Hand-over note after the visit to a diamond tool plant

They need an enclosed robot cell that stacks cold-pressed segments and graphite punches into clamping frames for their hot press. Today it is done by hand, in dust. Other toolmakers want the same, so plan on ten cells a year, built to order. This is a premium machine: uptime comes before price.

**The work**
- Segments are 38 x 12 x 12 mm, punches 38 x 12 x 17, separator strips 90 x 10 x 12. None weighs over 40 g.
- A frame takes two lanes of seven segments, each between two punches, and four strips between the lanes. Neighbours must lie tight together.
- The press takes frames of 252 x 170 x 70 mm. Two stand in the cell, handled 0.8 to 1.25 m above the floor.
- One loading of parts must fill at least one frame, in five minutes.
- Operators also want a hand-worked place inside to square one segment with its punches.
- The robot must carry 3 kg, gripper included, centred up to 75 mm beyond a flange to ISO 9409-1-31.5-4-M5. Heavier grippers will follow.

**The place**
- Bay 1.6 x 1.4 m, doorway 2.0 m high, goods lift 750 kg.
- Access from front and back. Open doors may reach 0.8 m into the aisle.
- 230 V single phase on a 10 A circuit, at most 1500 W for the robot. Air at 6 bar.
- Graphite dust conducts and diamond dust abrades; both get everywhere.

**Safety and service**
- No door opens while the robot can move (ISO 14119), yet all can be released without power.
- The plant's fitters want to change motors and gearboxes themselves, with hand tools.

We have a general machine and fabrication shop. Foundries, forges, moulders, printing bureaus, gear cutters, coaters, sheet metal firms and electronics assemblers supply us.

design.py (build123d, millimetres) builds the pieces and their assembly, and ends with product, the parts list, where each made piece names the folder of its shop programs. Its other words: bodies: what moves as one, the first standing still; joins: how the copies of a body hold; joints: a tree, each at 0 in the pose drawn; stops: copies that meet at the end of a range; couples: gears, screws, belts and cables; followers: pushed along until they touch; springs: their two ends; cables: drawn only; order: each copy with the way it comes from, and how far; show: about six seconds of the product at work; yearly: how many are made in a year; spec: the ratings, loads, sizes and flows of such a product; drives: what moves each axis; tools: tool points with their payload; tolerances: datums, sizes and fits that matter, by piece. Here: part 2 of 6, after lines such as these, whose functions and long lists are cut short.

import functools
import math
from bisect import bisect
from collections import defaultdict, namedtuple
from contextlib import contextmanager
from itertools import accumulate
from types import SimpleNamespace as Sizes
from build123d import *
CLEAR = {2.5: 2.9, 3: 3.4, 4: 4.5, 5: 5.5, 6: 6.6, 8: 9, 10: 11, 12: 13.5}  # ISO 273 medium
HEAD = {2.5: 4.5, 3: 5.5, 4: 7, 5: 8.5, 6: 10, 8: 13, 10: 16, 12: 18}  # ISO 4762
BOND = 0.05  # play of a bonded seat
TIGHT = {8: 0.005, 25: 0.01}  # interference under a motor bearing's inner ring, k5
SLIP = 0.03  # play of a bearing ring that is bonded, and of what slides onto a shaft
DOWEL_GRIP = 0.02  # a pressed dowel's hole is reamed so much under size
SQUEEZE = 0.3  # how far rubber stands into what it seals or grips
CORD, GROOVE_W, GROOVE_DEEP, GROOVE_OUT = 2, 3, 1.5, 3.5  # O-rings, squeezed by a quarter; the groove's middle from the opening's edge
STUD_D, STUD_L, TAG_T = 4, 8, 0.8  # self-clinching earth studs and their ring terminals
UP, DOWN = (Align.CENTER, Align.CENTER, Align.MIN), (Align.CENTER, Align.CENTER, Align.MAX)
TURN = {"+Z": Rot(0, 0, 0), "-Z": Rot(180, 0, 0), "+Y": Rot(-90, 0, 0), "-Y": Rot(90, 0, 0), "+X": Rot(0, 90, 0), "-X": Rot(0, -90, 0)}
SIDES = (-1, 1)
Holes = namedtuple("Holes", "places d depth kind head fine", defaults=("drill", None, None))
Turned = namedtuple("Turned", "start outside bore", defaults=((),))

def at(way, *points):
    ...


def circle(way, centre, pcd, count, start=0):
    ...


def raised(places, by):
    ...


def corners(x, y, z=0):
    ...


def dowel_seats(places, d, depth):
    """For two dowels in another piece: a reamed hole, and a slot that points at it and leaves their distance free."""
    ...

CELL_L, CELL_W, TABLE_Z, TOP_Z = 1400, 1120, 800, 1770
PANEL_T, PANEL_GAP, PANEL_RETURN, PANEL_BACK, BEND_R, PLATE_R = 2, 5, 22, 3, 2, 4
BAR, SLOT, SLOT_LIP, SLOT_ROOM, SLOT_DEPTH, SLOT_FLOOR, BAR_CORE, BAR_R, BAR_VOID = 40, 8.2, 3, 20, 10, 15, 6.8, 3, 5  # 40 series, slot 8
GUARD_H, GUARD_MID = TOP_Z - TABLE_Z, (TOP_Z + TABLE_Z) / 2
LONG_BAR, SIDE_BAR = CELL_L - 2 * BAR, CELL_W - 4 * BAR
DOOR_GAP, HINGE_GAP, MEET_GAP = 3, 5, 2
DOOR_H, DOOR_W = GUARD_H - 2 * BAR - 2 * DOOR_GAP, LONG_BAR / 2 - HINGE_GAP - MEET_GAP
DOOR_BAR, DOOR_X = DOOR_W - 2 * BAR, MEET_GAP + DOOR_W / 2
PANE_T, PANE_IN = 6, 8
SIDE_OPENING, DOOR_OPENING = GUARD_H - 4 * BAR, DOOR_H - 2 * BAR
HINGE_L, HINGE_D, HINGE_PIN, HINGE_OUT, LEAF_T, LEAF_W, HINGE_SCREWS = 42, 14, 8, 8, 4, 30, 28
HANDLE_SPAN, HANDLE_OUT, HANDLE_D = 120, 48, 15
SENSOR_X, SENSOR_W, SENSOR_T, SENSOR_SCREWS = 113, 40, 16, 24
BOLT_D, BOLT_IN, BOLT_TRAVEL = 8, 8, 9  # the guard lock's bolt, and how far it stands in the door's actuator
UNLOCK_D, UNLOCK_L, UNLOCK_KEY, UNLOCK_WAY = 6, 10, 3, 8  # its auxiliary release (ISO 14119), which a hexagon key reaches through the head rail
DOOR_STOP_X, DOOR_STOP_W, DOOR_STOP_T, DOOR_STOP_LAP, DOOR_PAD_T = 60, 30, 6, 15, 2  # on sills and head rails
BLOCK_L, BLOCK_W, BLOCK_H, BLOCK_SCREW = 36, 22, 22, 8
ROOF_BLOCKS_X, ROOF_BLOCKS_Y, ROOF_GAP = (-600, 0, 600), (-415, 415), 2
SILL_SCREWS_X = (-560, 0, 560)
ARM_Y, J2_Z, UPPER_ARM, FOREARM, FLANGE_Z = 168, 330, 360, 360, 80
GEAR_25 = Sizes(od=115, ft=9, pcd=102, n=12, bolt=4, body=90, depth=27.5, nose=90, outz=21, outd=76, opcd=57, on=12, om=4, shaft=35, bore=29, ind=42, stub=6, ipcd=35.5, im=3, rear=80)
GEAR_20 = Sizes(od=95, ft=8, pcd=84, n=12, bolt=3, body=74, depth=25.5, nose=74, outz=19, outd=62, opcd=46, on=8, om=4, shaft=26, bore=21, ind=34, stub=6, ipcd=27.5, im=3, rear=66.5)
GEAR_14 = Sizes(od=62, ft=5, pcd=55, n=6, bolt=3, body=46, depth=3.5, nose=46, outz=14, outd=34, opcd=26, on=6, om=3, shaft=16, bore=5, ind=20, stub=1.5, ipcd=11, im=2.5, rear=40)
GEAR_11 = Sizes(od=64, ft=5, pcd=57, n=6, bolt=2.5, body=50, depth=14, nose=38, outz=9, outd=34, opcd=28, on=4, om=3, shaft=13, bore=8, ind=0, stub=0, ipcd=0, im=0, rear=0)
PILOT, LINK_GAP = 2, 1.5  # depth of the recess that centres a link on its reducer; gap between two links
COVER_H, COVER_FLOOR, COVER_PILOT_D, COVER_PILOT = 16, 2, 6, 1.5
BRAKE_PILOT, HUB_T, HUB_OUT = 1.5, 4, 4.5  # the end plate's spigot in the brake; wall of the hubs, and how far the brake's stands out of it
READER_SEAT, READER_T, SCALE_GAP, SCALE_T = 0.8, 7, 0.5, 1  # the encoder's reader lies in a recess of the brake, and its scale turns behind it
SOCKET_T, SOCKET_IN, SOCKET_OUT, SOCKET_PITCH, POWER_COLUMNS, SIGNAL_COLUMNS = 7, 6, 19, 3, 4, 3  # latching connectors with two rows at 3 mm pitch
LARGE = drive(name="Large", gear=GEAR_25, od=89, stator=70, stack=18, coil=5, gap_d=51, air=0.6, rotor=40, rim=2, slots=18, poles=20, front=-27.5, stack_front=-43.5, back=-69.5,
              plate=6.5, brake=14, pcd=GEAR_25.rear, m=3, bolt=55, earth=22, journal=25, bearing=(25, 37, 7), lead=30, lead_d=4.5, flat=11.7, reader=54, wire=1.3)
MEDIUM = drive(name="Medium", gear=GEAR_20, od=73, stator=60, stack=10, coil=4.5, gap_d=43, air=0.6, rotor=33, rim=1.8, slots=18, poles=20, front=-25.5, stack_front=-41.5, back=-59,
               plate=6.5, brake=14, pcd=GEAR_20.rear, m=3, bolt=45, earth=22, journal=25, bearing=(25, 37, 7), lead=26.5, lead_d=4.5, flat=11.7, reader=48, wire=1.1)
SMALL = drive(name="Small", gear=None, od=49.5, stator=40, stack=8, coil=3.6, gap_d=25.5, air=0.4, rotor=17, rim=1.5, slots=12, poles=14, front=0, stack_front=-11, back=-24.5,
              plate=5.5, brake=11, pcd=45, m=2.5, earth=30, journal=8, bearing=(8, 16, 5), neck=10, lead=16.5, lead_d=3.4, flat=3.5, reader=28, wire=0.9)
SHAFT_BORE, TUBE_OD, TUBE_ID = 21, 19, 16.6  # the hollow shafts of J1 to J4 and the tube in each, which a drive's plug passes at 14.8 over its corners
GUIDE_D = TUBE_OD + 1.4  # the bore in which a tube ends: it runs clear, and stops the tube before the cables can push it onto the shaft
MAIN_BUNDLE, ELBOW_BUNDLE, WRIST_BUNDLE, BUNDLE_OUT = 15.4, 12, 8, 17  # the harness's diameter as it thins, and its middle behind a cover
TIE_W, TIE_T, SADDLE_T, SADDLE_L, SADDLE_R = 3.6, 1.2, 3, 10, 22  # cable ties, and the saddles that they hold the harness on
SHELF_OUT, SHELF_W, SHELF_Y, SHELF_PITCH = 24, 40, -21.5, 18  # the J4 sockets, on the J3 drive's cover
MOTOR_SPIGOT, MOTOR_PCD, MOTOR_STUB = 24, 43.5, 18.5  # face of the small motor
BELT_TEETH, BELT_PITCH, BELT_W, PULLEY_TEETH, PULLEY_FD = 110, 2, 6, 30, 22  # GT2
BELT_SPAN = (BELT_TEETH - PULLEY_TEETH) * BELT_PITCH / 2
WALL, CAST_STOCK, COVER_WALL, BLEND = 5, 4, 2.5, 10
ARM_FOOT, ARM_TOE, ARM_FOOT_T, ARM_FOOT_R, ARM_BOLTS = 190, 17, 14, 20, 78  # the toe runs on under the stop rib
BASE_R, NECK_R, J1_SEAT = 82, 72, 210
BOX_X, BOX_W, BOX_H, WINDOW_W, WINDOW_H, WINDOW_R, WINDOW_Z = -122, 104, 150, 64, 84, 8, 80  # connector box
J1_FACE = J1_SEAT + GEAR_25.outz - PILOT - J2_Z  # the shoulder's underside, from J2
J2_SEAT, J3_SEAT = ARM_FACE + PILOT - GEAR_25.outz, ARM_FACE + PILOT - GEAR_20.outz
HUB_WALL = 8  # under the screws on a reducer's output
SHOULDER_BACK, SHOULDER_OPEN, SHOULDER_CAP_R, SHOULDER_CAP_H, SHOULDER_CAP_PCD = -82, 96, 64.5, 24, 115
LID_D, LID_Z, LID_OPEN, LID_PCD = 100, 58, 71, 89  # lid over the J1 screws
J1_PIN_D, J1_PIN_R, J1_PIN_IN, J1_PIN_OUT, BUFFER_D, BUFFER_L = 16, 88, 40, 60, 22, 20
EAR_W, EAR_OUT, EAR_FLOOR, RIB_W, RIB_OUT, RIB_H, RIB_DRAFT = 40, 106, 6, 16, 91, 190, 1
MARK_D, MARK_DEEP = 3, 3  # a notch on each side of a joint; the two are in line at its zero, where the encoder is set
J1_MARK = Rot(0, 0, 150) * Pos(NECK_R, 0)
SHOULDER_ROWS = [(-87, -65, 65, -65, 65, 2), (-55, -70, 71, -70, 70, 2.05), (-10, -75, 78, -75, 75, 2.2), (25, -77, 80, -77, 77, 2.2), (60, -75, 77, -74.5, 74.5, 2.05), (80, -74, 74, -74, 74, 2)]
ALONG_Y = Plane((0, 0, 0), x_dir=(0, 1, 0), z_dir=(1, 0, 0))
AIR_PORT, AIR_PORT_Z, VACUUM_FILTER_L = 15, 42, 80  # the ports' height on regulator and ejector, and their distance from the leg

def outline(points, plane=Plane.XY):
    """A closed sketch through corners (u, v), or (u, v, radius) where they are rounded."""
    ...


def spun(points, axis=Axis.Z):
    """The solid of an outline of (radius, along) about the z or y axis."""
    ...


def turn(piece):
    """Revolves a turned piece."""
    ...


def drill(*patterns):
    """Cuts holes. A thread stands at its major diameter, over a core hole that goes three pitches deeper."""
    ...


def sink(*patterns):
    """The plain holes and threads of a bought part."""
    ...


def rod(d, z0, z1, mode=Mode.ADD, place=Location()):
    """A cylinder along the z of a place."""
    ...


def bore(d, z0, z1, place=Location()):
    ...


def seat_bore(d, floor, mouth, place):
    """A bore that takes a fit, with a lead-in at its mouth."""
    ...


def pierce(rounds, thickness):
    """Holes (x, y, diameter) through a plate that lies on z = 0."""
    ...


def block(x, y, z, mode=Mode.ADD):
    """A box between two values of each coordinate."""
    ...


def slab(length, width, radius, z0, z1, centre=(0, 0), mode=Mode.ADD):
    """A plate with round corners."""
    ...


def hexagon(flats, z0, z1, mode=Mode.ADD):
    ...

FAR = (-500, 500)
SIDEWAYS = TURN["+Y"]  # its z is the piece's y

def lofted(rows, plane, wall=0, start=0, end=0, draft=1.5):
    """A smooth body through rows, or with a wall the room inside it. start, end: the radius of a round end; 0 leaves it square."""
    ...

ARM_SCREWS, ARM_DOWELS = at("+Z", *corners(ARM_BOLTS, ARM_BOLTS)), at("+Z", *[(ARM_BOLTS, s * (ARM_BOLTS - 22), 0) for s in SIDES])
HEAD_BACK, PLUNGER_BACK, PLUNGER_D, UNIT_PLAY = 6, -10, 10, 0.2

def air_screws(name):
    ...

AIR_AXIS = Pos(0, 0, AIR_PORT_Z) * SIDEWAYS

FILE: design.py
def make_ejector():
    with BuildPart() as unit:
        slab(24, 110, 4, 0, 2)
        block((-12, 12), (-35, 35), (2, 70))
        block((-8, 8), (-30, 10), (70, 92))  # solenoid valves
        rod(14, -75, -35, place=Pos(0, 0, 60) * SIDEWAYS)  # silencer
        sink(Holes(air_screws("Vacuum ejector"), CLEAR[5], 2))
    return unit.part


def make_vacuum_filter():
    """It stands in line over the ejector; its clear bowl unscrews."""
    with BuildPart() as unit:
        slab(62, 24, 4, 0, 2)
        block((-12, 12), (-10, 10), (2, AIR_PORT_Z))
        rod(30, 12 - VACUUM_FILTER_L / 2, VACUUM_FILTER_L / 2 - 12, place=AIR_AXIS)
        rod(12, -VACUUM_FILTER_L / 2, VACUUM_FILTER_L / 2, place=AIR_AXIS)  # push-in ends
        sink(Holes(air_screws("Vacuum filter"), CLEAR[5], 2))
    return unit.part


def make_earth_tag():
    with BuildPart() as tag:
        rod(8.5, 0, TAG_T)
        block((-2, 2), (0, 10), (0, TAG_T))
        rod(4, 9, 17, place=Pos(0, 0, 2) * SIDEWAYS)
        bore(STUD_D + 0.3, 0, TAG_T)
    return tag.part


UPRIGHT_TAG = Pos(0, 6.5, 12)  # the mouth of its barrel


def make_upright_tag():
    _, y, z = UPRIGHT_TAG.position
    with BuildPart() as tag:
        rod(8.5, 0, TAG_T)
        block((-1.5, 1.5), (0, y - 1), (0, TAG_T))
        block((-1.5, 1.5), (y - 1 - TAG_T, y - 1), (0, z - 6))
        rod(4, -7, 0, place=UPRIGHT_TAG)
        bore(STUD_D + 0.3, 0, TAG_T)
    return tag.part


def make_gland(d, length, cable, ways=((0, 0),)):
    """Cable gland: the hexagon seats on z = 0 and the thread points to -z."""
    with BuildPart() as gland:
        hexagon(d + 4, 0, 5)
        revolve(outline([(0, -length), (d / 2, -length), (d / 2, 5), (d / 2 + 1.5, 5), (d / 2 + 1.5, d, d / 4), (0, d)], Plane.XZ), Axis.Z)
        for way in ways:
            bore(cable, -length, d, Pos(*way))
    return gland.part


def make_nut(d, flats, height):
    with BuildPart() as nut:
        hexagon(flats, 0, height)
        bore(d, 0, height)
    return nut.part


def make_grommet(d, ways, length=12):
    """For a hole of this diameter, with a way (x, y, diameter) for each cable."""
    with BuildPart() as grommet:
        turn(Turned(-length, [(d + 2 * SQUEEZE, 0), (d + 8, 3)]))
        for x, y, way in ways:
            bore(way, -length, 3, Pos(x, y))
    return grommet.part


# ================================================================ guard: bars lie along z


def bar_section(cells):
    """Outline, rectangular voids and core centres of a profile that is one or two cells long in y."""
    middles = [(k - (cells - 1) / 2) * BAR for k in range(cells)]
    slot = [(SLOT / 2, 0), (SLOT / 2, SLOT_LIP), (SLOT_ROOM / 2, SLOT_LIP), (SLOT_ROOM / 2, SLOT_DEPTH - (SLOT_ROOM - SLOT_FLOOR) / 2), (SLOT_FLOOR / 2, SLOT_DEPTH)]
    slot = [(-u, v) for u, v in slot] + slot[::-1]
    x, y = BAR / 2, BAR * cells / 2
    half = [*[(u, v - y) for u, v in slot], (x, -y, BAR_R), *[(x - v, m + u) for m in middles for u, v in slot], (x, y, BAR_R)]
    voids = [(i * (x - BAR_VOID), j * (y - BAR_VOID), BAR_VOID, BAR_VOID) for i in SIDES for j in SIDES] + [(0, 0, BAR - BAR_VOID, SLOT_FLOOR)] * (cells - 1)
    return half + [(-u, -v, *r) for u, v, *r in half], voids, middles


def bar(cells, length, holes):
    points, voids, middles = bar_section(cells)
    with BuildPart() as profile:
        with BuildSketch():
            add(outline(points))
            for x, y, width, height in voids:
                with Locations((x, y)):
                    Rectangle(width, height, mode=Mode.SUBTRACT)
            with Locations(*[(0, m) for m in middles]):
                Circle(BAR_CORE / 2, mode=Mode.SUBTRACT)
        extrude(amount=length / 2, both=True)
        drill(*holes)
    return profile.part


def end_threads(length, y=0):
    return Holes(at("+Z", (0, y, length / 2)) + at("-Z", (0, y, -length / 2)), 8, 24, "tap")


def joint_holes(places, through):
    """For an M8 screw whose head sinks to the slot's floor."""
    return Holes(places, CLEAR[8], through, head=(14, SLOT_LIP + 1))


def core_threads(places):
    """M5 from a slot's floor into the core."""
    return Holes(places, 5, BAR / 2 - 0.5, "tap")


def leaf_screws(middle):
    return [s * middle + k * HINGE_SCREWS / 2 for s in SIDES for k in SIDES]


POST_LEAF_Z, DOOR_LEAF_Z = DOOR_H / 2 - HINGE_L / 2, DOOR_H / 2 - 1.5 * HINGE_L - 0.1
POST_HOLES = [
    joint_holes(at("+X", *[(BAR / 2, BAR / 2, s * (GUARD_H - BAR) / 2) for s in SIDES]), BAR),
    joint_holes(at("+Y", *[(0, BAR, s * (GUARD_H - 3 * BAR) / 2) for s in SIDES]), 2 * BAR),
    core_threads(at("-X", *[(-BAR / 2, BAR / 2, z) for z in leaf_screws(POST_LEAF_Z)])),
]
SIDE_RAIL_HOLES = [end_threads(SIDE_BAR, -BAR / 2), core_threads(at("-X", *[(-BAR / 2, BAR / 2, z - BLOCK_SCREW) for z in ROOF_BLOCKS_Y]))]
DOOR_STOP_THREADS = core_threads(at("-X", *[(-BAR / 2, 0, s * DOOR_STOP_X) for s in SIDES]))
SILL_HOLES = [end_threads(LONG_BAR), joint_holes(at("+Y", *[(0, BAR / 2, z) for z in SILL_SCREWS_X]), BAR), DOOR_STOP_THREADS]
HEAD_RAIL_HOLES = [end_threads(LONG_BAR), DOOR_STOP_THREADS, core_threads(at("-X", *[(-BAR / 2, 0, z) for z in [*[x + BLOCK_SCREW for x in ROOF_BLOCKS_X], *[s * SENSOR_X + k * SENSOR_SCREWS / 2 for s in SIDES for k in SIDES]]]))]
HEAD_RAIL_HOLES += [Holes(at("+X", *[(BAR / 2, 0, s * SENSOR_X) for s in SIDES]), UNLOCK_WAY, BAR)]
LOCK_STILE_HOLES = [joint_holes(at("+X", *[(BAR / 2, 0, s * (DOOR_H - BAR) / 2) for s in SIDES]), BAR)]
HANDLE_THREADS = core_threads(at("-Y", *[(0, -BAR / 2, s * HANDLE_SPAN / 2) for s in SIDES]))  # in the lock stile's outer face
HINGE_STILE_HOLES = [*LOCK_STILE_HOLES, core_threads(at("+X", *[(BAR / 2, 0, z) for z in leaf_screws(DOOR_LEAF_Z)]))]
DOOR_FOOT_HOLES = [end_threads(DOOR_BAR)]
DOOR_HEAD_HOLES = [*DOOR_FOOT_HOLES, core_threads(at("-Y", *[(0, -BAR / 2, SENSOR_X - DOOR_X + k * SENSOR_SCREWS / 2) for k in SIDES]))]


def make_post():
    return bar(2, GUARD_H, POST_HOLES)


def make_side_rail():
    return bar(2, SIDE_BAR, SIDE_RAIL_HOLES)


def make_sill():
    return bar(1, LONG_BAR, SILL_HOLES)


def make_head_rail():
    return bar(1, LONG_BAR, HEAD_RAIL_HOLES)


def make_hinge_stile():
    return bar(1, DOOR_H, HINGE_STILE_HOLES)


def make_lock_stile():
    return bar(1, DOOR_H, [*LOCK_STILE_HOLES, HANDLE_THREADS])


def make_door_foot_rail():
    return bar(1, DOOR_BAR, DOOR_FOOT_HOLES)


def make_door_head_rail():
    return bar(1, DOOR_BAR, DOOR_HEAD_HOLES)


# Blocks under the roof: x along the rail, y out of its inner face, z up
ROOF_BLOCKS = [Rot(0, 0, a) * Pos(x, BAR - CELL_W / 2, TOP_Z - BAR / 2) for a in (0, 180) for x in ROOF_BLOCKS_X] + [Rot(0, 0, a) * Pos(y, BAR - CELL_L / 2, TOP_Z - BAR / 2) for a in (90, 270) for y in ROOF_BLOCKS_Y]
BLOCK_THREAD = Holes(at("+Z", (-BLOCK_SCREW, BLOCK_W / 2 + 2, BLOCK_H / 2)), 5, 14, "tap")
ROOF_SCREWS = [b * BLOCK_THREAD.places[0] for b in ROOF_BLOCKS]
SIDE_PANE = (SIDE_BAR + 2 * PANE_IN, SIDE_OPENING + 2 * PANE_IN, [])
DOOR_PANE = (DOOR_BAR + 2 * PANE_IN, DOOR_OPENING + 2 * PANE_IN, [])
ROOF_PANE = (LONG_BAR - 2 * ROOF_GAP, CELL_W - 2 * BAR - 2 * ROOF_GAP, [Holes(at("+Z", *[(p.position.X, p.position.Y, PANE_T / 2) for p in ROOF_SCREWS]), CLEAR[6], PANE_T)])
PANE_R, PANE_GRIP = 3, 0.35


def pane(length, width, holes):
    with BuildPart() as sheet:
        slab(length, width, PANE_R, -PANE_T / 2, PANE_T / 2)
        drill(*holes)
    return sheet.part


def make_side_pane():
    return pane(*SIDE_PANE)


def make_door_pane():
    return pane(*DOOR_PANE)


def make_roof_pane():
    return pane(*ROOF_PANE)


def make_gasket(length):
    """A channel along x that lines a slot, and catches behind its lips with two barbs; it ends at z = 0."""
    half = [(SLOT / 2, -SLOT_DEPTH), (SLOT / 2, -SLOT_LIP - 5), (SLOT / 2 + 0.8, -SLOT_LIP - 2), (SLOT / 2 + 0.8, -SLOT_LIP), (SLOT / 2, -SLOT_LIP), (SLOT / 2, 0), (PANE_T / 2 - PANE_GRIP, 0), (PANE_T / 2 - PANE_GRIP, -PANE_IN)]
    with BuildPart() as gasket:
        extrude(outline([*half, *[(-u, v) for u, v in half[::-1]]], Plane.YZ), length / 2, both=True)
    return gasket.part


LEAF_SCREWS = at("-X", *[(HINGE_GAP / 2 - LEAF_T, HINGE_OUT + BAR / 2, k * HINGE_SCREWS / 2) for k in SIDES])


def make_hinge_leaf(play):
    """Half a hinge about z: its leaf lies in the door's gap, against the face at +x."""
    with BuildPart() as leaf:
        rod(HINGE_D, -HINGE_L / 2, HINGE_L / 2)
        block((HINGE_GAP / 2 - LEAF_T, HINGE_GAP / 2), (0, HINGE_OUT + LEAF_W), (-HINGE_L / 2, HINGE_L / 2))
        bore(HINGE_PIN + play, -HINGE_L, HINGE_L)
        with Locations(*LEAF_SCREWS):
            CounterSinkHole(CLEAR[5] / 2, 5.6, LEAF_T, 90)
    return leaf.part


def make_hinge_pin():
    with BuildPart() as pin:
        turn(Turned(-2 * HINGE_L + 1, [(HINGE_PIN, 0), (HINGE_D - 2, 2.5)]))
    return pin.part


HANDLE_HOLES = Holes(at("+Z", *[(0, s * HANDLE_SPAN / 2, HANDLE_OUT) for s in SIDES]), CLEAR[5], HANDLE_OUT, head=(9.5, HANDLE_OUT - 10))


def make_handle():
    top = HANDLE_OUT - HANDLE_D / 2
    with BuildPart() as handle:
        with BuildLine(Plane.YZ):
            FilletPolyline((-HANDLE_SPAN / 2, 0), (-HANDLE_SPAN / 2, top), (HANDLE_SPAN / 2, top), (HANDLE_SPAN / 2, 0), radius=16)
        with BuildSketch(), Locations((0, -HANDLE_SPAN / 2)):
            Circle(HANDLE_D / 2)
        sweep()
        sink(HANDLE_HOLES)
    return handle.part


SENSOR_HOLES = Holes(at("+Y", *[(k * SENSOR_SCREWS / 2, SENSOR_T, 0) for k in SIDES]), CLEAR[5], SENSOR_T, head=(9.5, 6))


BOLT_AXIS, BOLT_HEAD = Pos(0, SENSOR_T / 2), (3 - BAR / 2, 6 - BAR / 2)


def make_door_sensor():
    """Coded safety switch with guard locking: a spring shoots its bolt, and a solenoid or the release in its back draws it."""
    with BuildPart() as sensor:
        block((-SENSOR_W / 2, SENSOR_W / 2), (0, SENSOR_T), (-BAR / 2, 8))
        bore(BOLT_D + UNIT_PLAY, -BAR / 2, BOLT_HEAD[0], BOLT_AXIS)
        bore(BOLT_D + 2 + UNIT_PLAY, BOLT_HEAD[0], BOLT_HEAD[1] + BOLT_TRAVEL, BOLT_AXIS)
        bore(UNLOCK_D + UNIT_PLAY, 0, 2, SIDEWAYS)
        bore(UNLOCK_D + 1 + UNIT_PLAY, 2, UNLOCK_L, SIDEWAYS)
        sink(SENSOR_HOLES)
    return sensor.part


def make_door_bolt():
    with BuildPart() as bolt:
        rod(BOLT_D, -BAR / 2 - DOOR_GAP - BOLT_IN, BOLT_HEAD[0], place=BOLT_AXIS)
        rod(BOLT_D + 2, *BOLT_HEAD, place=BOLT_AXIS)
    return bolt.part


def make_door_release():
    """A quarter turn draws the bolt without power, and opens the lock's safety contacts until it is turned back."""
    with BuildPart() as release:
        rod(UNLOCK_D, 0, 2)
        rod(UNLOCK_D + 1, 2, UNLOCK_L)
        hexagon(UNLOCK_KEY, 0, 4, Mode.SUBTRACT)
    return release.part


def make_door_actuator():
    with BuildPart() as actuator:
        block((-SENSOR_W / 2, SENSOR_W / 2), (0, SENSOR_T), (-15, BAR / 2))
        fillet(actuator.edges().filter_by(Axis.Y), 3)
        seat_bore(BOLT_D + 1, BAR / 2 - BOLT_IN - 3, BAR / 2, BOLT_AXIS)
        sink(SENSOR_HOLES)
    return actuator.part


# A door stop: y out of the rail's inner face, z toward the door
DOOR_STOP_HOLE = Holes(at("+Y", (0, DOOR_STOP_T, 0)), CLEAR[5], DOOR_STOP_T + SLOT_LIP)
DOOR_PAD = ((-DOOR_STOP_W / 2, DOOR_STOP_W / 2), (0, DOOR_PAD_T), (BAR / 2 + DOOR_GAP, BAR / 2 + DOOR_GAP + DOOR_STOP_LAP))


def make_door_stop():
    across, _, (_, end) = DOOR_PAD
    with BuildPart() as stop:
        block(across, (0, DOOR_STOP_T), (-10, end))
        block(across, (-SLOT_LIP, 0), (0.1 - SLOT / 2, SLOT / 2 - 0.1))  # tenon in the slot
        block(*DOOR_PAD, Mode.SUBTRACT)
        sink(DOOR_STOP_HOLE)
    return stop.part


def make_door_stop_pad():
    with BuildPart() as pad:
        block(*DOOR_PAD)
    return pad.part


BLOCK_HOLE = Holes(at("+Y", (BLOCK_SCREW, BLOCK_W, 0)), CLEAR[5], BLOCK_W, head=(9.5, BLOCK_W - 10))


def make_roof_block():
    with BuildPart() as holder:
        slab(BLOCK_L, BLOCK_W, 3, -BLOCK_H / 2, BLOCK_H / 2, (0, BLOCK_W / 2))
        sink(BLOCK_HOLE, BLOCK_THREAD)
    return holder.part


# ================================================================ drives


def flange_spots(gear, z=0):
    return circle("+Z", (0, 0, z), gear.pcd, gear.n, 180 / gear.n)


def output_threads(gear):
    return Holes(circle("+Z", (0, 0, gear.outz), gear.opcd, gear.on), gear.om, min(2.5 * gear.om, gear.outz - OUTPUT_FLOOR), "tap")


def input_holes(gear):
    """In the wave generator's end: three threads for a pulley, or two holes for a rotor shaft's dowels."""
    face = (0, 0, -gear.depth - gear.stub)
    return Holes(circle("-Z", face, gear.ipcd, 3), gear.im, 4.5, "tap") if gear is GEAR_14 else Holes(circle("-Z", face, gear.ipcd, 2, 90), gear.im, 4.5, "ream")


def rear_spots(gear, z):
    return circle("-Z", (0, 0, z), gear.rear, 4, 45)


def rear_threads(gear):
    return Holes(rear_spots(gear, -gear.depth), 3, 8, "tap")


def motor_spots(z):
    return circle("+Z", (0, 0, z), MOTOR_PCD, 3)


OUTPUT_FLOOR, REAR_SPIGOT, TOOL_SPIGOT = 2, 4, 14


def make_reducer_housing(gear):
    """Circular spline, flange and outer ring of the crossed roller bearing."""
    with BuildPart() as case:
        turn(Turned(-gear.depth, [(gear.body, 0), (gear.od, gear.ft), (gear.nose, gear.outz - 3)], [(gear.shaft + 0.9, OUTPUT_FLOOR), (gear.outd + 0.9, gear.outz - 3)]))
        sink(Holes(flange_spots(gear, gear.ft), CLEAR[gear.bolt], gear.ft))
        if gear in (GEAR_25, GEAR_20):  # spigot for the motor housing
            turn(Turned(-gear.depth - 2, [(gear.ind + REAR_SPIGOT, -gear.depth + 1)], [(gear.ind + 1, -gear.depth + 1)]))
        if gear.rear:
            sink(rear_threads(gear))
        if gear is GEAR_11:  # the seal's lip, which runs on the output
            turn(Turned(gear.outz - 4.5, [(gear.nose - 1, gear.outz - 3)], [(gear.outd + UNIT_PLAY, gear.outz - 3)]))
        if not gear.ind:  # pilot and screws for the small motor
            bore(MOTOR_SPIGOT + 0.04, -gear.depth, -gear.depth + 2)
            sink(Holes(motor_spots(gear.ft), CLEAR[3], gear.ft + gear.depth))
    return case.part


def make_reducer_output(gear):
    with BuildPart() as disc:
        turn(Turned(OUTPUT_FLOOR + 0.3, [(gear.outd, gear.outz)], [(max(gear.shaft + 0.9, TOOL_SPIGOT), gear.outz)]))
        sink(output_threads(gear))
    return disc.part


def make_reducer_input(gear):
    """The wave generator's shaft."""
    with BuildPart() as shaft:
        if gear.ind:
            top, tight = (gear.outz - 2, DOWEL_GRIP) if gear is GEAR_14 else (gear.outz + 1, 0)
            turn(Turned(-gear.depth - gear.stub, [(gear.ind, -gear.depth - 0.4), (gear.shaft, top)], [(gear.bore - tight, top)]))
            sink(input_holes(gear))
        else:  # takes the motor's shaft, with its flat
            turn(Turned(-gear.depth + 2.5, [(gear.shaft, gear.outz - 2.5)], [(gear.bore, gear.outz - 2.5)]))
            block((FLAT + 0.02, 4.5), (-2.5, 2.5), (-gear.depth + FLAT_FROM + 1, gear.outz - 3))
    return shaft.part


def make_stator(d):
    with BuildPart() as stack:
        turn(Turned(d.stack_back, [(d.stator, d.stack_front)], [(d.gap_d, d.stack_front)]))
        with Locations((0, 0, d.stack_back)), PolarLocations(d.gap_d / 2, d.slots):
            Box(2.4, 1.2, d.stack, align=UP, mode=Mode.SUBTRACT)  # slot mouths
    return stack.part


def make_windings(d):
    """The coils' ends, which stand out of either face of the stack."""
    outer, inner = d.stator - 2 * d.rim - 1, d.gap_d + 2.6
    with BuildPart() as windings:
        rod(outer, 0, d.coil)
        bore(inner, 0, d.coil)
        with Locations((0, 0, d.coil)), PolarLocations((outer + inner) / 4, d.slots):
            Box(outer - inner, 1, 1.5 * d.coil, mode=Mode.SUBTRACT)  # between the coils
    return windings.part


def make_rotor(d):
    outer = d.gap_d - 2 * d.air
    with BuildPart() as rotor:
        turn(Turned(d.stack_back - 2, [(outer, d.stack_front + 2)], [(d.rotor, d.stack_front + 2)]))
        with Locations((0, 0, d.stack_back - 2)), PolarLocations(outer / 2, d.poles):
            Box((outer - d.rotor) / 2, 0.5, d.stack + 4, align=UP, mode=Mode.SUBTRACT)  # between the magnets
    return rotor.part


# A hollow motor is built, bonded and tested by itself. It slides onto its reducer's stub and two dowels, and four long bolts hold it from the back.
# Off the reducer, its shaft's flange rests in the housing's bore before the magnets can touch the stator.
FLAT, FLAT_FROM, CAN_WALL = SMALL.flat, 4.5, 8
SHAFT_FLANGE, SHAFT_PILOT, SHAFT_FLOAT, SHAFT_DOWEL_IN = 4, 3.5, 0.3, 4
SHAFT_DOWEL_ZONE = 0.015  # position of the dowels' holes, from the pilot


def brake_spots(d, z):
    return circle("-Z", (0, 0, z), d.pcd, 3, 60)


def earth_spot(d, z):
    """Of the motor's earth screw, which passes brake and end plate and bites in the housing."""
    return circle("-Z", (0, 0, z), d.pcd, 1, d.earth)


def lead_hole(d, z, depth):
    return Holes(at("-Z", (d.lead, 0, z)), d.lead_d, depth)


def housing_shape(d):
    ledge = d.stator - 2 * d.rim + 1
    if d.gear:
        return Turned(d.back, [(d.od, d.front)], [(d.stator + BOND, d.stack_front), (ledge, d.front - CAN_WALL), (d.gear.ind + REAR_SPIGOT + 0.04, d.front)])
    return Turned(d.back, [(d.od, 0), (MOTOR_SPIGOT, 1.5)], [(d.stator + BOND, d.stack_front), (ledge, -d.bearing[2] - 1), (d.bearing[1] + SLIP, 0), (d.bearing[1] - 3, 1.5)])


def housing_holes(d):
    threads = Holes(brake_spots(d, d.back) + earth_spot(d, d.back), d.m, 3 * d.m + 1.5, "tap")
    if d.gear:  # the bolts' holes go through, from both ends
        return [Holes(circle("+Z", (0, 0, d.front), d.pcd, 4, 45) + rear_spots(d.gear, d.back), CLEAR[3], (d.front - d.back) / 2 + 1), threads]
    return [Holes(motor_spots(0), 3, 7, "tap"), threads]


def brake_pilot(d):
    return d.bearing[1] + 3


def end_plate_shape(d):
    inner = d.bearing_back + d.bearing[2]
    return Turned(d.plate_back - BRAKE_PILOT, [(brake_pilot(d), d.plate_back), (d.od, d.back), (d.stator, inner)], [(d.bearing[1] - 3, d.bearing_back), (d.bearing[1] + SLIP, inner)])


def end_plate_holes(d):
    bolts = rear_spots(d.gear, d.plate_back) if d.gear else []
    return [Holes(brake_spots(d, d.plate_back) + earth_spot(d, d.plate_back) + bolts, CLEAR[d.m], d.plate), lead_hole(d, d.plate_back, d.bearing[2] + 1.5)]


def make_lead_sleeve(d):
    """Lines the end plate's hole for the phase wires."""
    with BuildPart() as sleeve:
        rod(d.lead_d - BOND, 0, d.bearing[2] + 1.5)
        bore(d.lead_d - 0.7, 0, d.bearing[2] + 1.5)
    return sleeve.part


def shaft_floor(d):
    """Of a hollow shaft's pilot, just clear of the wave generator, so that the motor's bearing alone places the shaft."""
    return d.front - d.gear.stub - SHAFT_FLOAT


def shaft_shape(d):
    rear = [(d.journal - SLIP, d.bearing_back), (d.journal + TIGHT[d.journal], d.bearing_back + d.bearing[2])]
    if d.gear:
        floor, top = shaft_floor(d), d.front - d.gear.stub + SHAFT_PILOT
        seat = [(d.journal + 3.4, d.stack_back - 2), (d.rotor - 0.03, d.stack_front + 2), (d.rotor + 2, floor - SHAFT_FLANGE)]
        return Turned(d.shaft_end, [*rear, *seat, (d.gear.ind + REAR_SPIGOT - 0.5, top)], [(SHAFT_BORE, floor), (d.gear.ind + 0.03, top)])
    front = [(d.journal + TIGHT[d.journal], 0), (d.journal - SLIP, MOTOR_STUB)]
    return Turned(d.shaft_end, [*rear, (d.neck, d.stack_back - 2), (d.rotor - 0.03, d.stack_front + 2), (d.rotor + 2, d.stack_front + 4), (d.neck, -d.bearing[2]), *front])


def shaft_holes(d):
    return [Holes(circle("+Z", (0, 0, shaft_floor(d)), d.gear.ipcd, 2, 90), d.gear.im - DOWEL_GRIP, SHAFT_DOWEL_IN, "ream")]


def turned(shape, holes=()):
    with BuildPart() as piece:
        turn(shape)
        drill(*holes)
    return piece.part


def make_large_motor_housing():
    return turned(housing_shape(LARGE), housing_holes(LARGE))


def make_medium_motor_housing():
    return turned(housing_shape(MEDIUM), housing_holes(MEDIUM))


def make_small_motor_housing():
    return turned(housing_shape(SMALL), housing_holes(SMALL))


def make_large_end_plate():
    return turned(end_plate_shape(LARGE), end_plate_holes(LARGE))


def make_medium_end_plate():
    return turned(end_plate_shape(MEDIUM), end_plate_holes(MEDIUM))


def make_small_end_plate():
    return turned(end_plate_shape(SMALL), end_plate_holes(SMALL))


def rotor_shaft(d):
    """The flat at its back drives the brake and the encoder, and its end sets the brake disc in its gap."""
    with BuildPart() as shaft:
        turn(shaft_shape(d))
        block((d.flat, d.journal), FAR, (d.shaft_end, d.hub_front), Mode.SUBTRACT)
        if d.gear:
            drill(*shaft_holes(d))
        else:
            block((d.flat, d.journal), FAR, (FLAT_FROM, MOTOR_STUB), Mode.SUBTRACT)
    return shaft.part


def make_large_rotor_shaft():
    return rotor_shaft(LARGE)


def make_medium_rotor_shaft():
    return rotor_shaft(MEDIUM)


def make_small_rotor_shaft():
    return rotor_shaft(SMALL)


def cover_spots(d, z):
    return circle("-Z", (0, 0, z), d.od - 10, 2, 90)


def reader_spots(d, z):
    return circle("-Z", (0, 0, z), d.reader - 5, 2, 90)


def brake_threads(d):
    """For the encoder's cover and its reader."""
    return Holes(cover_spots(d, d.brake_back + COVER_PILOT), 2.5, 6, "tap"), Holes(reader_spots(d, d.brake_back + READER_SEAT), 2.5, 5, "tap")


def disc_d(d):
    return 2 * d.lead - d.lead_d - 3


def hub_screws(d):
    """The set screws in the brake's hub and the encoder's, from the hub's outside to the shaft's flat."""
    outside = d.journal / 2 + HUB_T
    return [Holes(at("+X", (outside, 0, end + HUB_OUT / 2)), 3, outside - d.flat, "tap") for end in (d.brake_back - HUB_OUT, d.shaft_end)]


def flatted_bore(d, screw_hole):
    with BuildSketch(Plane.XY.offset(d.cover_back)) as plan:
        Circle(d.journal / 2)
        with Locations((d.flat + SLIP / 2, 0)):
            Rectangle(d.journal, d.journal, align=(Align.MIN, Align.CENTER), mode=Mode.SUBTRACT)
    extrude(plan.sketch, d.plate_back - d.cover_back, mode=Mode.SUBTRACT)
    sink(screw_hole._replace(depth=screw_hole.depth + 1))


def make_brake_body(d):
    """Friction plate, armature, springs and coil."""
    with BuildPart() as brake:
        turn(Turned(d.brake_back, [(d.od, d.plate_back)], [(d.journal + 2 * HUB_T + 1, d.hub_front - 1), (brake_pilot(d) + 0.04, d.plate_back)]))
        bore(disc_d(d) + 1, d.hub_front - 2.2, d.hub_front + 0.2)
        bore(d.reader + 0.04, d.brake_back, d.brake_back + READER_SEAT)
        sink(Holes(brake_spots(d, d.brake_back), CLEAR[d.m], d.brake, head=(HEAD[d.m] + 1.5, d.m + 1)), lead_hole(d, d.brake_back, d.brake), *brake_threads(d))
        sink(Holes(cover_spots(d, d.brake_back), COVER_PILOT_D + 0.2, COVER_PILOT), Holes(earth_spot(d, d.brake_back), CLEAR[d.m], d.brake))
        if d.gear:  # ways to the motor's bolts
            sink(Holes(rear_spots(d.gear, d.brake_back), HEAD[3] + 1.5, d.brake))
    return brake.part


MOTOR_TAG_MOUTH, MOTOR_TAG_D, EARTH_CELL = 8, 2.2, 2  # the earth contact lies so far off the middle of the power socket, in x and y

def motor_tag(d):
    """The place of a motor's ring terminal, with y toward the earth contact."""
    x, y, z = earth_spot(d, d.brake_back)[0].position
    return Pos(x, y, z) * Rot(0, 0, math.degrees(math.atan2(EARTH_CELL - y, d.lead + EARTH_CELL - x)) + 90) * TURN["-Z"]


def make_motor_tag(m):
    with BuildPart() as tag:
        rod(HEAD[m] + 0.3, 0, TAG_T)
        block((-1, 1), (0, 4.5), (0, TAG_T))
        rod(MOTOR_TAG_D, 3.5, MOTOR_TAG_MOUTH, place=Pos(0, 0, MOTOR_TAG_D / 2 + 0.1) * SIDEWAYS)
        bore(m + 0.2, 0, TAG_T)
    return tag.part


def make_brake_disc(d):
    with BuildPart() as disc:
        rod(d.journal + 2 * HUB_T, d.brake_back - HUB_OUT, d.hub_front)
        rod(disc_d(d), d.hub_front - 2, d.hub_front)
        flatted_bore(d, hub_screws(d)[0])
    return disc.part


def make_encoder_reader(d):
    back = d.brake_back - READER_T
    with BuildPart() as reader:
        turn(Turned(back, [(d.reader, d.brake_back + READER_SEAT)], [(d.journal + 2, d.brake_back - HUB_OUT - 0.5), (d.journal + 2 * HUB_T + 1, d.brake_back + READER_SEAT)]))
        sink(Holes(reader_spots(d, back), CLEAR[2.5], READER_T + READER_SEAT))
    return reader.part


def make_encoder_scale(d):
    front = d.brake_back - READER_T - SCALE_GAP
    with BuildPart() as scale_disc:
        rod(d.journal + 2 * HUB_T, d.shaft_end, front)
        rod(d.reader - 11, front - SCALE_T, front)
        flatted_bore(d, hub_screws(d)[1])
    return scale_disc.part


def socket_places(d):
    """Of the power socket and the encoder's, with z out of the cover's back and x toward its rim."""
    return circle("-Z", (0, 0, d.cover_back), 2 * d.lead, 2)


def socket_width(columns):
    return columns * SOCKET_PITCH + 1


def make_socket(columns):
    """Socket and plug, mated: its flange seats on z = 0, and its ears catch behind the wall."""
    x, y = SOCKET_T / 2, socket_width(columns) / 2
    with BuildPart() as socket:
        block((-x, x), (-y, y), (-SOCKET_IN, SOCKET_OUT))
        block((-x, x), (-y - 1.5, y + 1.5), (0, 1.5))
        block((-1.5, 1.5), (-y - 0.6, y + 0.6), (-COVER_FLOOR - 2, -COVER_FLOOR))
        block((x, x + 2), (-1.7, 1.7), (6, SOCKET_OUT - 2))  # latch
        with Locations((0, 0, -SOCKET_IN), (0, 0, SOCKET_OUT)), GridLocations(SOCKET_PITCH, SOCKET_PITCH, 2, columns):
            Box(2.2, 2.2, 3, mode=Mode.SUBTRACT)  # a cell for each contact
    return socket.part


def socket_windows(places, slit_deep):
    """For the power socket and the encoder's. Each has a slit toward +x, so that the leads need no threading."""
    for place, columns in zip(places, (POWER_COLUMNS, SIGNAL_COLUMNS)):
        with Locations(place):
            Box(SOCKET_T + 0.3, socket_width(columns) + 0.3, COVER_FLOOR, align=DOWN, mode=Mode.SUBTRACT)
            Box(20, socket_width(columns) - 5, slit_deep, align=(Align.MIN, Align.CENTER, Align.MAX), mode=Mode.SUBTRACT)


def encoder_cover(d):
    """Carries the sockets, and on a hollow drive the tube that lines the shaft; its far end lies in the next link."""
    with BuildPart() as cover:
        revolve(outline([(0, d.cover_back), (d.od / 2, d.cover_back, 1.5), (d.od / 2, d.brake_back), (d.od / 2 - 2, d.brake_back), (d.od / 2 - 2, d.cover_back + COVER_FLOOR), (0, d.cover_back + COVER_FLOOR)], Plane.XZ), Axis.Z)
        with Locations(*cover_spots(d, d.brake_back)):
            Cylinder(4.2, COVER_H - 1, align=UP)
            Cylinder(COVER_PILOT_D / 2, COVER_PILOT - 0.2, align=DOWN)  # locates the cover in the brake
            Box(3.5, 8.4, COVER_H - 1, align=(Align.MIN, Align.CENTER, Align.MIN))  # web to the wall
        with Locations(*earth_spot(d, d.brake_back)):
            Box(10, HEAD[d.m] + 1.5, d.m + 2, align=UP, mode=Mode.SUBTRACT)  # notch over the earth screw
        if d.gear:
            r, end = TUBE_ID / 2, d.gear.outz + HUB_WALL + 2
            turn(Turned(d.cover_back + 1, [(TUBE_OD, end)]))
            revolve(outline([(0, d.cover_back), (r + 1, d.cover_back), (r, d.cover_back + 1), (r, end - 1), (r + 0.3, end), (0, end)], Plane.XZ), Axis.Z, mode=Mode.SUBTRACT)
        socket_windows(socket_places(d), COVER_H)
        drill(Holes(cover_spots(d, d.cover_back), CLEAR[2.5], COVER_H + COVER_PILOT, head=(5.2, COVER_H - 4)))
    return cover.part


# A cable tie's place: the harness runs along z through its origin, and lies on a saddle at -y.
FINGER_TIE = Pos(0, SMALL.od / 2 - 5.5, SMALL.cover_back - BUNDLE_OUT)
SHELF_SOCKETS = [Pos(s * SHELF_PITCH / 2, SHELF_Y, MEDIUM.cover_back - SHELF_OUT) * TURN["-Z"] * Rot(0, 0, 90) for s in (1, -1)]


def cover_tie(d):
    return Pos(0, SADDLE_R, d.cover_back - BUNDLE_OUT) * TURN["+Y"]


def make_cable_tie(bundle):
    """Drawn tight round the harness and its saddle, with the tail cut off."""
    with BuildPart() as tie:
        with BuildSketch():
            for r, mode in ((bundle / 2 + TIE_T, Mode.ADD), (bundle / 2, Mode.SUBTRACT)):
                Circle(r, mode=mode)
                Rectangle(2 * r, r + SADDLE_T, align=(Align.CENTER, Align.MAX), mode=mode)
        extrude(amount=TIE_W / 2, both=True)
        block((bundle / 2 + 0.2, bundle / 2 + 4), (-4, 1), (-TIE_W / 2 - 1, TIE_W / 2 + 1))  # ratchet
    return tie.part


def saddle(bundle, height):
    """A block under a tie's place, from so far below it, with a tunnel for the tie."""
    r = bundle / 2
    with BuildPart() as rest:
        block((-r, r), (-height, -r), (-SADDLE_L / 2, SADDLE_L / 2))
        block(FAR, (-r - SADDLE_T - TIE_T - 1, -r - SADDLE_T), (-TIE_W / 2 - 0.4, TIE_W / 2 + 0.4), Mode.SUBTRACT)
    return rest.part


def make_large_encoder_cover():
    with BuildPart() as cover:
        add([encoder_cover(LARGE), cover_tie(LARGE) * saddle(MAIN_BUNDLE, BUNDLE_OUT)])
    return cover.part


def make_elbow_encoder_cover():
    """J3's. Its shelf holds the J4 drive's sockets in the elbow's opening, where their plugs stand out of the rim."""
    top, y = MEDIUM.cover_back - SHELF_OUT, (SHELF_Y - 6, SHELF_Y + 7.5)
    with BuildPart() as cover:
        add([encoder_cover(MEDIUM), cover_tie(MEDIUM) * saddle(ELBOW_BUNDLE, BUNDLE_OUT)])
        block((-SHELF_W / 2, SHELF_W / 2), y, (top, MEDIUM.cover_back))
        block((COVER_FLOOR - SHELF_W / 2, SHELF_W / 2 - COVER_FLOOR), y, (top + COVER_FLOOR, MEDIUM.cover_back), Mode.SUBTRACT)
        socket_windows(SHELF_SOCKETS, COVER_FLOOR)
    return cover.part


def make_medium_encoder_cover():
    return encoder_cover(MEDIUM)


def make_bend_encoder_cover():
    """J5's, with a finger to which the wrist's cables are tied."""
    r, face, tip = WRIST_BUNDLE / 2, FINGER_TIE.position.Y - WRIST_BUNDLE / 2, FINGER_TIE.position.Z - TIE_W / 2 - 0.4
    with BuildPart() as cover:
        add(encoder_cover(SMALL))
        block((-r, r), (face - SADDLE_T, face), (tip, SMALL.cover_back))
        block((-r, r), (face - SADDLE_T - TIE_T - 1, face), (tip - 2, tip))  # lip
    return cover.part


def make_small_encoder_cover():
    return encoder_cover(SMALL)


def make_bearing_ring(size, inner):
    d, od, width = size
    split = d + 0.32 * (od - d)
    return turned(Turned(0, [(split, width)], [(d, width)]) if inner else Turned(0, [(od, width)], [(split + 0.5, width)]))


def seat_d(gear):
    return gear.od + 2


def make_joint_seal(gear):
    """Sits in the counterbore over the flange screws; its lip runs on the next link's face."""
    r, face = seat_d(gear) / 2, gear.outz - PILOT
    rib, lip = r + SQUEEZE, face + SQUEEZE
    low = gear.ft + gear.bolt + 0.5
    with BuildPart() as seal:
        revolve(outline([(r - 4, low), (r - 0.3, low), (rib, low + 1), (rib, face - LINK_GAP), (r + 3, face - 0.9), (r + 3, lip), (r + 1.5, lip), (r - 4, face - 2)], Plane.XZ), Axis.Z)
    return seal.part


BEND_FELT = (41, 45, 1)  # felt ring at J5, as squeezed: bore, outside, thickness


def make_felt_ring(inner, outer, thick):
    """Lies between a reducer's housing and what turns on its output."""
    with BuildPart() as ring:
        rod(outer, 0, thick)
        bore(inner, 0, thick)
    return ring.part


# ---------------------------------------------------------------- J5 belt

PITCH_R = PULLEY_TEETH * BELT_PITCH / (2 * math.pi)
PULLEY_W, PULLEY_HUB, PULLEY_SINK, BELT_LAND = 8.5, 7, 2.5, 0.254
PULLEY_SCREWS = circle("+Z", (0, 0, PULLEY_W), GEAR_14.ipcd, 3)
PULLEY_SET_SCREW = Holes(at("+X", (8, 0, -PULLEY_HUB / 2)), 4, 4, "tap")


def make_pulley(hub):
    """Flanged GT2 pulley from z = 0: with a hub under it for the motor, or centred on the reducer's input shaft and screwed to its wave generator."""
    tips = PITCH_R - BELT_LAND
    with BuildPart() as pulley:
        with BuildSketch():
            Circle(tips)
            with PolarLocations(tips, PULLEY_TEETH, start_angle=hub * 180 / PULLEY_TEETH):
                Polygon((0.3, 0.7), (-0.45, 0.56), (-0.75, 0.25), (-0.75, -0.25), (-0.45, -0.56), (0.3, -0.7), align=None, mode=Mode.SUBTRACT)
        extrude(amount=PULLEY_W)
        rod(PULLEY_FD, 0, 1)
        rod(PULLEY_FD, PULLEY_W - 1, PULLEY_W)
        if hub:
            rod(16, -PULLEY_HUB, 0)
            bore(SMALL.journal, -PULLEY_HUB, PULLEY_W)
            sink(PULLEY_SET_SCREW._replace(depth=6))
        else:
            bore(GEAR_14.bore + SLIP, 0, PULLEY_W)
            sink(Holes(PULLEY_SCREWS, CLEAR[2.5], PULLEY_W, head=(4.8, PULLEY_SINK)))
    return pulley.part


def belt_point(s, out):
    """The point s along the belt's pitch line, and so far outside it."""
    half, s = divmod(s, BELT_TEETH * BELT_PITCH / 2)
    angle = max(s - BELT_SPAN, 0) / PITCH_R
    x, y = min(s, BELT_SPAN) + (PITCH_R + out) * math.sin(angle), (PITCH_R + out) * math.cos(angle)
    return (BELT_SPAN - x, -y) if half else (x, y)


def make_belt():
    tooth = [(-0.68, 0), (-0.48, 0.47), (-0.21, 0.7), (0.21, 0.7), (0.48, 0.47), (0.68, 0)]
    with BuildPart() as belt:
        with BuildSketch():
            with Locations((BELT_SPAN / 2, 0)):
                SlotCenterToCenter(BELT_SPAN, 2 * PITCH_R + 0.75)
            Polygon(*[belt_point((k + 0.5) * BELT_PITCH + u, -BELT_LAND - h) for k in range(BELT_TEETH) for u, h in tooth][::-1], align=None, mode=Mode.SUBTRACT)
        extrude(amount=BELT_W / 2, both=True)
    return belt.part


MOTOR_PLATE_L, MOTOR_PLATE_W, MOTOR_PLATE_T, MOTOR_PLATE_SLOT = 64, 56, 3, 2
MOTOR_PLATE_SCREWS = [(x, y) for x, y, _ in corners(26, 21)]
MOTOR_PLATE_ROUNDS = [(0, 0, MOTOR_SPIGOT + 0.3), *[(p.position.X, p.position.Y, CLEAR[3]) for p in motor_spots(0)]]


def make_motor_plate():
    """Its slots tension the belt, which runs along y."""
    with BuildPart() as plate:
        slab(MOTOR_PLATE_L, MOTOR_PLATE_W, PLATE_R, 0, MOTOR_PLATE_T)
        with BuildSketch(), Locations(*MOTOR_PLATE_SCREWS):
            SlotCenterToCenter(MOTOR_PLATE_SLOT, CLEAR[3], rotation=90)
        extrude(amount=MOTOR_PLATE_T, mode=Mode.SUBTRACT)
        pierce(MOTOR_PLATE_ROUNDS, MOTOR_PLATE_T)
    return plate.part


# ================================================================ links: a skin, the cored room in it, and the machined faces

SEAT_L = 12  # length of a reducer's bore


def rim(gear):
    """A link's end face, over the seat of the reducer in it."""
    return gear.outz - PILOT - LINK_GAP


def seat_threads(gear, place):
    return Holes([place * p for p in flange_spots(gear)], gear.bolt, 2.25 * gear.bolt, "tap")


def hub_holes(gear, place, spot):
    """Holes for the screws in a reducer's output, from their spot faces; z of the place points into the link."""
    return Holes([place * p for p in circle("+Z", (0, 0, gear.outz + HUB_WALL + 3), gear.opcd, gear.on)], CLEAR[gear.om], HUB_WALL + 3, head=(spot, 3))


def cut_seat(gear, place):
    """End face, counterbore and bore for a reducer."""
    bore(200, rim(gear), rim(gear) + 20, place)
    seat_bore(seat_d(gear), 0, rim(gear), place)
    seat_bore(gear.body + 0.03, -SEAT_L - 8, 0, place)


def cut_hub(gear, place):
    """Face, pilot recess, room for the wave generator and guide for the cable tube, on a reducer's output."""
    bore(200, gear.outz - PILOT - 20, gear.outz - PILOT, place)
    seat_bore(gear.outd + 0.04, gear.outz, gear.outz - PILOT, place)
    bore(gear.shaft + 2, gear.outz, gear.outz + PILOT, place)
    seat_bore(GUIDE_D, gear.outz + HUB_WALL + 4, gear.outz + PILOT, place)


def marks(*places):
    """Zero marks on the edge of a machined face; z of each place points out of it."""
    return Holes(list(places), MARK_D, MARK_DEEP)


def seat_core(gear, place, inner):
    """The core through a reducer's seat, with its stock, and the collar that carries the flange screws."""
    r = gear.body / 2 - 3
    way = spun([(0, -SEAT_L - 9), (r, -SEAT_L - 9), (r, 3), (seat_d(gear) / 2 - 3, 3, 3), (seat_d(gear) / 2 - 3, rim(gear) + 30), (0, rim(gear) + 33)])
    collar = spun([(r - 1, -SEAT_L), (gear.pcd / 2 + 4, -SEAT_L), (inner + 8, -SEAT_L - 8), (inner + 8, 60), (r - 1, 60)]) + spun([(0, -SEAT_L), (r, -SEAT_L), (r, 60), (0, 60)])
    return place * way, place * collar


def print_core(d, z0, z1, place):
    """A core's print, from z0 inside the link to z1 outside it."""
    return place * spun([(0, z0), (d / 2, z0), (d / 2, z1), (0, z1 + math.copysign(d / 20, z1 - z0))])


# ---------------------------------------------------------------- base: x points to the front

J1_PLACE = Pos(0, 0, J1_SEAT)
BASE_TOP = J1_SEAT + rim(GEAR_25)
PLATE_SCREWS = [(y, z) for y, z, _ in corners(WINDOW_W / 2 + 6, WINDOW_H / 2 + 6)]
BASE_MARKS = marks(Pos(0, 0, BASE_TOP) * J1_MARK)
BASE_HOLES = [
    seat_threads(GEAR_25, J1_PLACE),
    Holes(raised(ARM_SCREWS, ARM_FOOT_T + 4), CLEAR[10], ARM_FOOT_T + 4, head=(20, 6)),
    *dowel_seats([p * TURN["-Z"] for p in ARM_DOWELS], 8, ARM_FOOT_T + 1),
    Holes(at("-X", *[(BOX_X, y, WINDOW_Z + z) for y, z in PLATE_SCREWS]), 4, 12, "tap"),
    Holes(at("-X", (BOX_X, 0, ARM_FOOT_T)), STUD_D, 9, "tap"),  # earth screw
]


def base_box(wall, z0):
    with BuildPart() as box:
        with BuildSketch(Plane.XY.offset(z0)), Locations(((BOX_X - CAST_STOCK - 1) / 2 + wall, 0)):
            RectangleRounded(-BOX_X + CAST_STOCK + 1 - 2 * wall, BOX_W - 2 * wall + 4, 12 - wall)
        extrude(amount=BOX_H - wall - z0, taper=1.2)
        fillet(box.edges().group_by(Axis.Z)[-1], 7 - wall / 2)
    return box.part


@functools.cache
def base_skin():
    with BuildPart() as skin:
        with BuildSketch(Plane.XY.offset(-3)), Locations((ARM_TOE / 2, 0)):
            RectangleRounded(ARM_FOOT + ARM_TOE, ARM_FOOT, ARM_FOOT_R)
        extrude(amount=ARM_FOOT_T + 3, taper=2)
        revolve(outline([(0, 5), (BASE_R + 7, 5), (BASE_R + 7, ARM_FOOT_T - 1), (BASE_R, ARM_FOOT_T + 6, 12), (NECK_R + 4, 90, 300), (NECK_R, BASE_TOP + 3), (0, BASE_TOP + 3)], Plane.XZ), Axis.Z)
        add(base_box(0, -3))
        spread = (RIB_H + 3) * math.tan(math.radians(RIB_DRAFT))
        with BuildSketch(Plane.XY.offset(-3)):
            RectangleRounded(RIB_OUT + spread, RIB_W + 2 * spread, spread + 3, align=(Align.MIN, Align.CENTER))
        extrude(amount=RIB_H + 3, taper=RIB_DRAFT)  # the rib that stops J1
    return skin.part


@functools.cache
def base_room():
    way, collar = seat_core(GEAR_25, J1_PLACE, NECK_R)
    with BuildPart() as room:
        revolve(outline([(0, -30), (BASE_R - WALL + 1, -30), (BASE_R - WALL - 1, ARM_FOOT_T + 6), (NECK_R + 3 - WALL, 90), (NECK_R - WALL - 2, BASE_TOP), (0, BASE_TOP)], Plane.XZ), Axis.Z)  # the wall thickens toward the risers
        add(collar, mode=Mode.SUBTRACT)
        add([way, base_box(WALL + 1, 6)])
    return room.part


def window_loop(out):
    """Width, height and corner radius of a line so far outside the window."""
    return WINDOW_W + 2 * out, WINDOW_H + 2 * out, WINDOW_R + out


def make_arm_base():
    with BuildPart() as base:
        add(base_skin())
        add(base_room(), mode=Mode.SUBTRACT)
        block(FAR, FAR, (-20, 0), Mode.SUBTRACT)
        cut_seat(GEAR_25, J1_PLACE)
        block((BOX_X - 20, BOX_X), FAR, FAR, Mode.SUBTRACT)
        with BuildSketch(Plane.YZ.offset(BOX_X)), Locations((0, WINDOW_Z)):
            RectangleRounded(*window_loop(0))
        extrude(amount=14, mode=Mode.SUBTRACT)
        with BuildSketch(Plane.YZ.offset(BOX_X)), Locations((0, WINDOW_Z)):
            RectangleRounded(*window_loop(GROOVE_OUT + GROOVE_W / 2))
            RectangleRounded(*window_loop(GROOVE_OUT - GROOVE_W / 2), mode=Mode.SUBTRACT)
        extrude(amount=GROOVE_DEEP, mode=Mode.SUBTRACT)
        drill(*BASE_HOLES, BASE_MARKS)
    return base.part


# Connector plate and the board behind it: x across, y up, z out of the base
PLATE_W, PLATE_H, PLATE_T = WINDOW_W + 24, WINDOW_H + 24, 3
PORTS = {"power": (-16, -25, 22), "signal": (16, -25, 22), "air": (3, 0, 8)}  # place and thread
BATTERY_AT, BATTERY_D, BATTERY_L, RELEASE_AT, RELEASE_D, RELEASE_L, RELEASE_TRAVEL = (-19, 0), 18, 58, (21, 0), 12, 22, 1.5
TRUNK_WAYS = {"power": (16, 0, 13), "signal": (-16, 0, 13), "air": (0, 14, 4), "earth": (0, -14, 3)}  # place in the table's grommet, and diameter
BASE_BOARD_L, BASE_BOARD_W, BASE_BOARD_Y, BOARD_T, STANDOFF = 58, 30, 25, 1.6, 10
BASE_BOARD_SCREWS = [(s * 25, BASE_BOARD_Y) for s in SIDES]
BASE_BOARD_PLUGS, BASE_BOARD_PLUG_Y = {"controller": -18, "brakes": 3.5, "release": 21}, -10  # the middle of each
PLATE_EARTH = (0, -12)
PLATE_ROUNDS = [*[(x, y, CLEAR[4]) for x, y in (*PLATE_SCREWS, PLATE_EARTH)], *[(x, y, CLEAR[3]) for x, y in BASE_BOARD_SCREWS]]
PLATE_ROUNDS += [(x, y, d + 0.3) for x, y, d in (*PORTS.values(), (*BATTERY_AT, BATTERY_D), (*RELEASE_AT, RELEASE_D))]


def make_connector_plate():
    with BuildPart() as plate:
        slab(PLATE_W, PLATE_H, PLATE_R, 0, PLATE_T)
        pierce(PLATE_ROUNDS, PLATE_T)
    return plate.part


def make_window_ring():
    """An O-ring as it lies in the groove round the window."""
    with BuildPart() as ring:
        with BuildSketch(mode=Mode.PRIVATE) as loop:
            RectangleRounded(*window_loop(GROOVE_OUT))
        with BuildSketch(Plane.XZ), Locations((WINDOW_W / 2 + GROOVE_OUT, 0)):
            Circle(CORD / 2)
        sweep(path=loop.wire())
    return ring.part


def make_brake_board():
    with BuildPart() as board:
        slab(BASE_BOARD_L, BASE_BOARD_W, 2, 0, BOARD_T)
        drill(Holes(at("+Z", *[(x, 0, BOARD_T) for x, _ in BASE_BOARD_SCREWS]), 3.2, BOARD_T))
    return board.part


def make_connector(d, length):
    """Panel socket with its plug, or a bulkhead fitting: seated on z = 0, the thread pointing to -z."""
    return turned(Turned(-10, [(d, 0), (d + 6, 3), (d + 2, length * 0.6), (d * 0.8, length)]))


def make_battery_holder():
    """Its cap is opened with a coin, from outside."""
    with BuildPart() as holder:
        turn(Turned(-BATTERY_L, [(BATTERY_D - 1.5, -12), (BATTERY_D, 0), (BATTERY_D + 3, 10)]))
        block((-1, 1), (-7, 7), (8, 10), Mode.SUBTRACT)
    return holder.part


def make_release_collar():
    with BuildPart() as collar:
        turn(Turned(-RELEASE_L, [(RELEASE_D - 1.5, -12), (RELEASE_D, 0), (RELEASE_D + 4, 6)]))
        bore(8 + UNIT_PLAY, 0, 6)
        bore(9 + UNIT_PLAY, -1 - RELEASE_TRAVEL, 0)
    return collar.part


def make_release_button():
    """Flush in its collar, so that nothing presses it by chance."""
    with BuildPart() as button:
        rod(8, 0, 6)
        rod(9, -1, 0)
    return button.part


# ---------------------------------------------------------------- shoulder: J1 is z, J2 is y

J1_IN_SHOULDER = Pos(0, 0, J1_SEAT - J2_Z)
J2_PLACE = Pos(0, J2_SEAT, 0) * SIDEWAYS
SHOULDER_CAP_SPOTS = circle("-Y", (0, SHOULDER_BACK, 0), SHOULDER_CAP_PCD, 4, 45)
LID_SPOTS = circle("+Z", (0, 0, LID_Z), LID_PCD, 2, 90)
SHOULDER_HOLES = [seat_threads(GEAR_25, J2_PLACE), hub_holes(GEAR_25, J1_IN_SHOULDER, 13), Holes(SHOULDER_CAP_SPOTS, 4, 9, "tap"), Holes(LID_SPOTS, 4, 12, "tap")]
SHOULDER_MARKS = marks(Pos(0, 0, J1_FACE) * J1_MARK * TURN["-Z"], J2_PLACE * Pos(SHOULDER_ROWS[-1][2], 0, rim(GEAR_25)))
J1_PIN = Pos(-J1_PIN_R, 0, J1_FACE)
EAR_HOLE = Holes([J1_PIN * Pos(0, 0, J1_PIN_IN + EAR_FLOOR + 3)], CLEAR[6], EAR_FLOOR + 3, head=(12, 3))
STOP_PIN = Turned(-J1_PIN_OUT - 2, [(J1_PIN_D + 2, -J1_PIN_OUT), (J1_PIN_D - SLIP, J1_PIN_IN)])
STOP_PIN_HOLES = [Holes(at("+Z", (0, 0, J1_PIN_IN)), 6, 16, "tap")]


@functools.cache
def shoulder_barrel(wall=0):
    return lofted(SHOULDER_ROWS, ALONG_Y, wall, draft=0)


def shoulder_neck(wall, z0):
    return spun([(0, z0), (NECK_R - wall, z0), (NECK_R - wall - 0.5, -50, 150), (NECK_R - wall - 12, 0), (0, 0)])


@functools.cache
def shoulder_skin():
    with BuildPart() as skin:
        add(shoulder_barrel())
        add(shoulder_neck(0, J1_FACE - CAST_STOCK - 1))
        fillet(skin.edges(Select.NEW), BLEND)
        root, low, high = NECK_R - 16, J1_FACE - CAST_STOCK - 1, J1_FACE + J1_PIN_IN + EAR_FLOOR + 3.5
        with BuildSketch(Plane.YZ.offset(-root)), Locations((0, (low + high) / 2)):
            RectangleRounded(EAR_W, high - low, 5)
        extrude(amount=EAR_OUT - root, dir=(-1, 0, 0), taper=2)  # the ear for the stop pin
    return skin.part


@functools.cache
def shoulder_room():
    way, collar = seat_core(GEAR_25, J2_PLACE, 85)
    with BuildPart() as room:
        add([shoulder_barrel(WALL), shoulder_neck(WALL, J1_FACE + PILOT + HUB_WALL + 1.5)])
        add(collar, mode=Mode.SUBTRACT)
        block(FAR, (SHOULDER_BACK - 20, SHOULDER_BACK + 7), FAR, Mode.SUBTRACT)  # flange for the cap
        bore(LID_D + 2 * WALL, LID_Z - 7, 100)  # boss for the lid
        add([way, print_core(SHOULDER_OPEN, SHOULDER_BACK + 10, SHOULDER_BACK - 30, SIDEWAYS), print_core(LID_OPEN - 5, 40, 70, Location()), print_core(LID_D - 5, LID_Z + 2.5, 105, Location())])
    return room.part


def make_shoulder():
    with BuildPart() as shoulder:
        add(shoulder_skin())
        add(shoulder_room(), mode=Mode.SUBTRACT)
        cut_hub(GEAR_25, J1_IN_SHOULDER)
        cut_seat(GEAR_25, J2_PLACE)
        block(FAR, (SHOULDER_BACK - 20, SHOULDER_BACK), FAR, Mode.SUBTRACT)
        bore(LID_D, LID_Z, 100)
        bore(LID_OPEN, LID_Z - 10, LID_Z)
        block(FAR, FAR, (J1_FACE - 20, J1_FACE), Mode.SUBTRACT)
        seat_bore(J1_PIN_D, J1_PIN_IN, 0, J1_PIN)
        drill(*SHOULDER_HOLES, EAR_HOLE, SHOULDER_MARKS)
    return shoulder.part
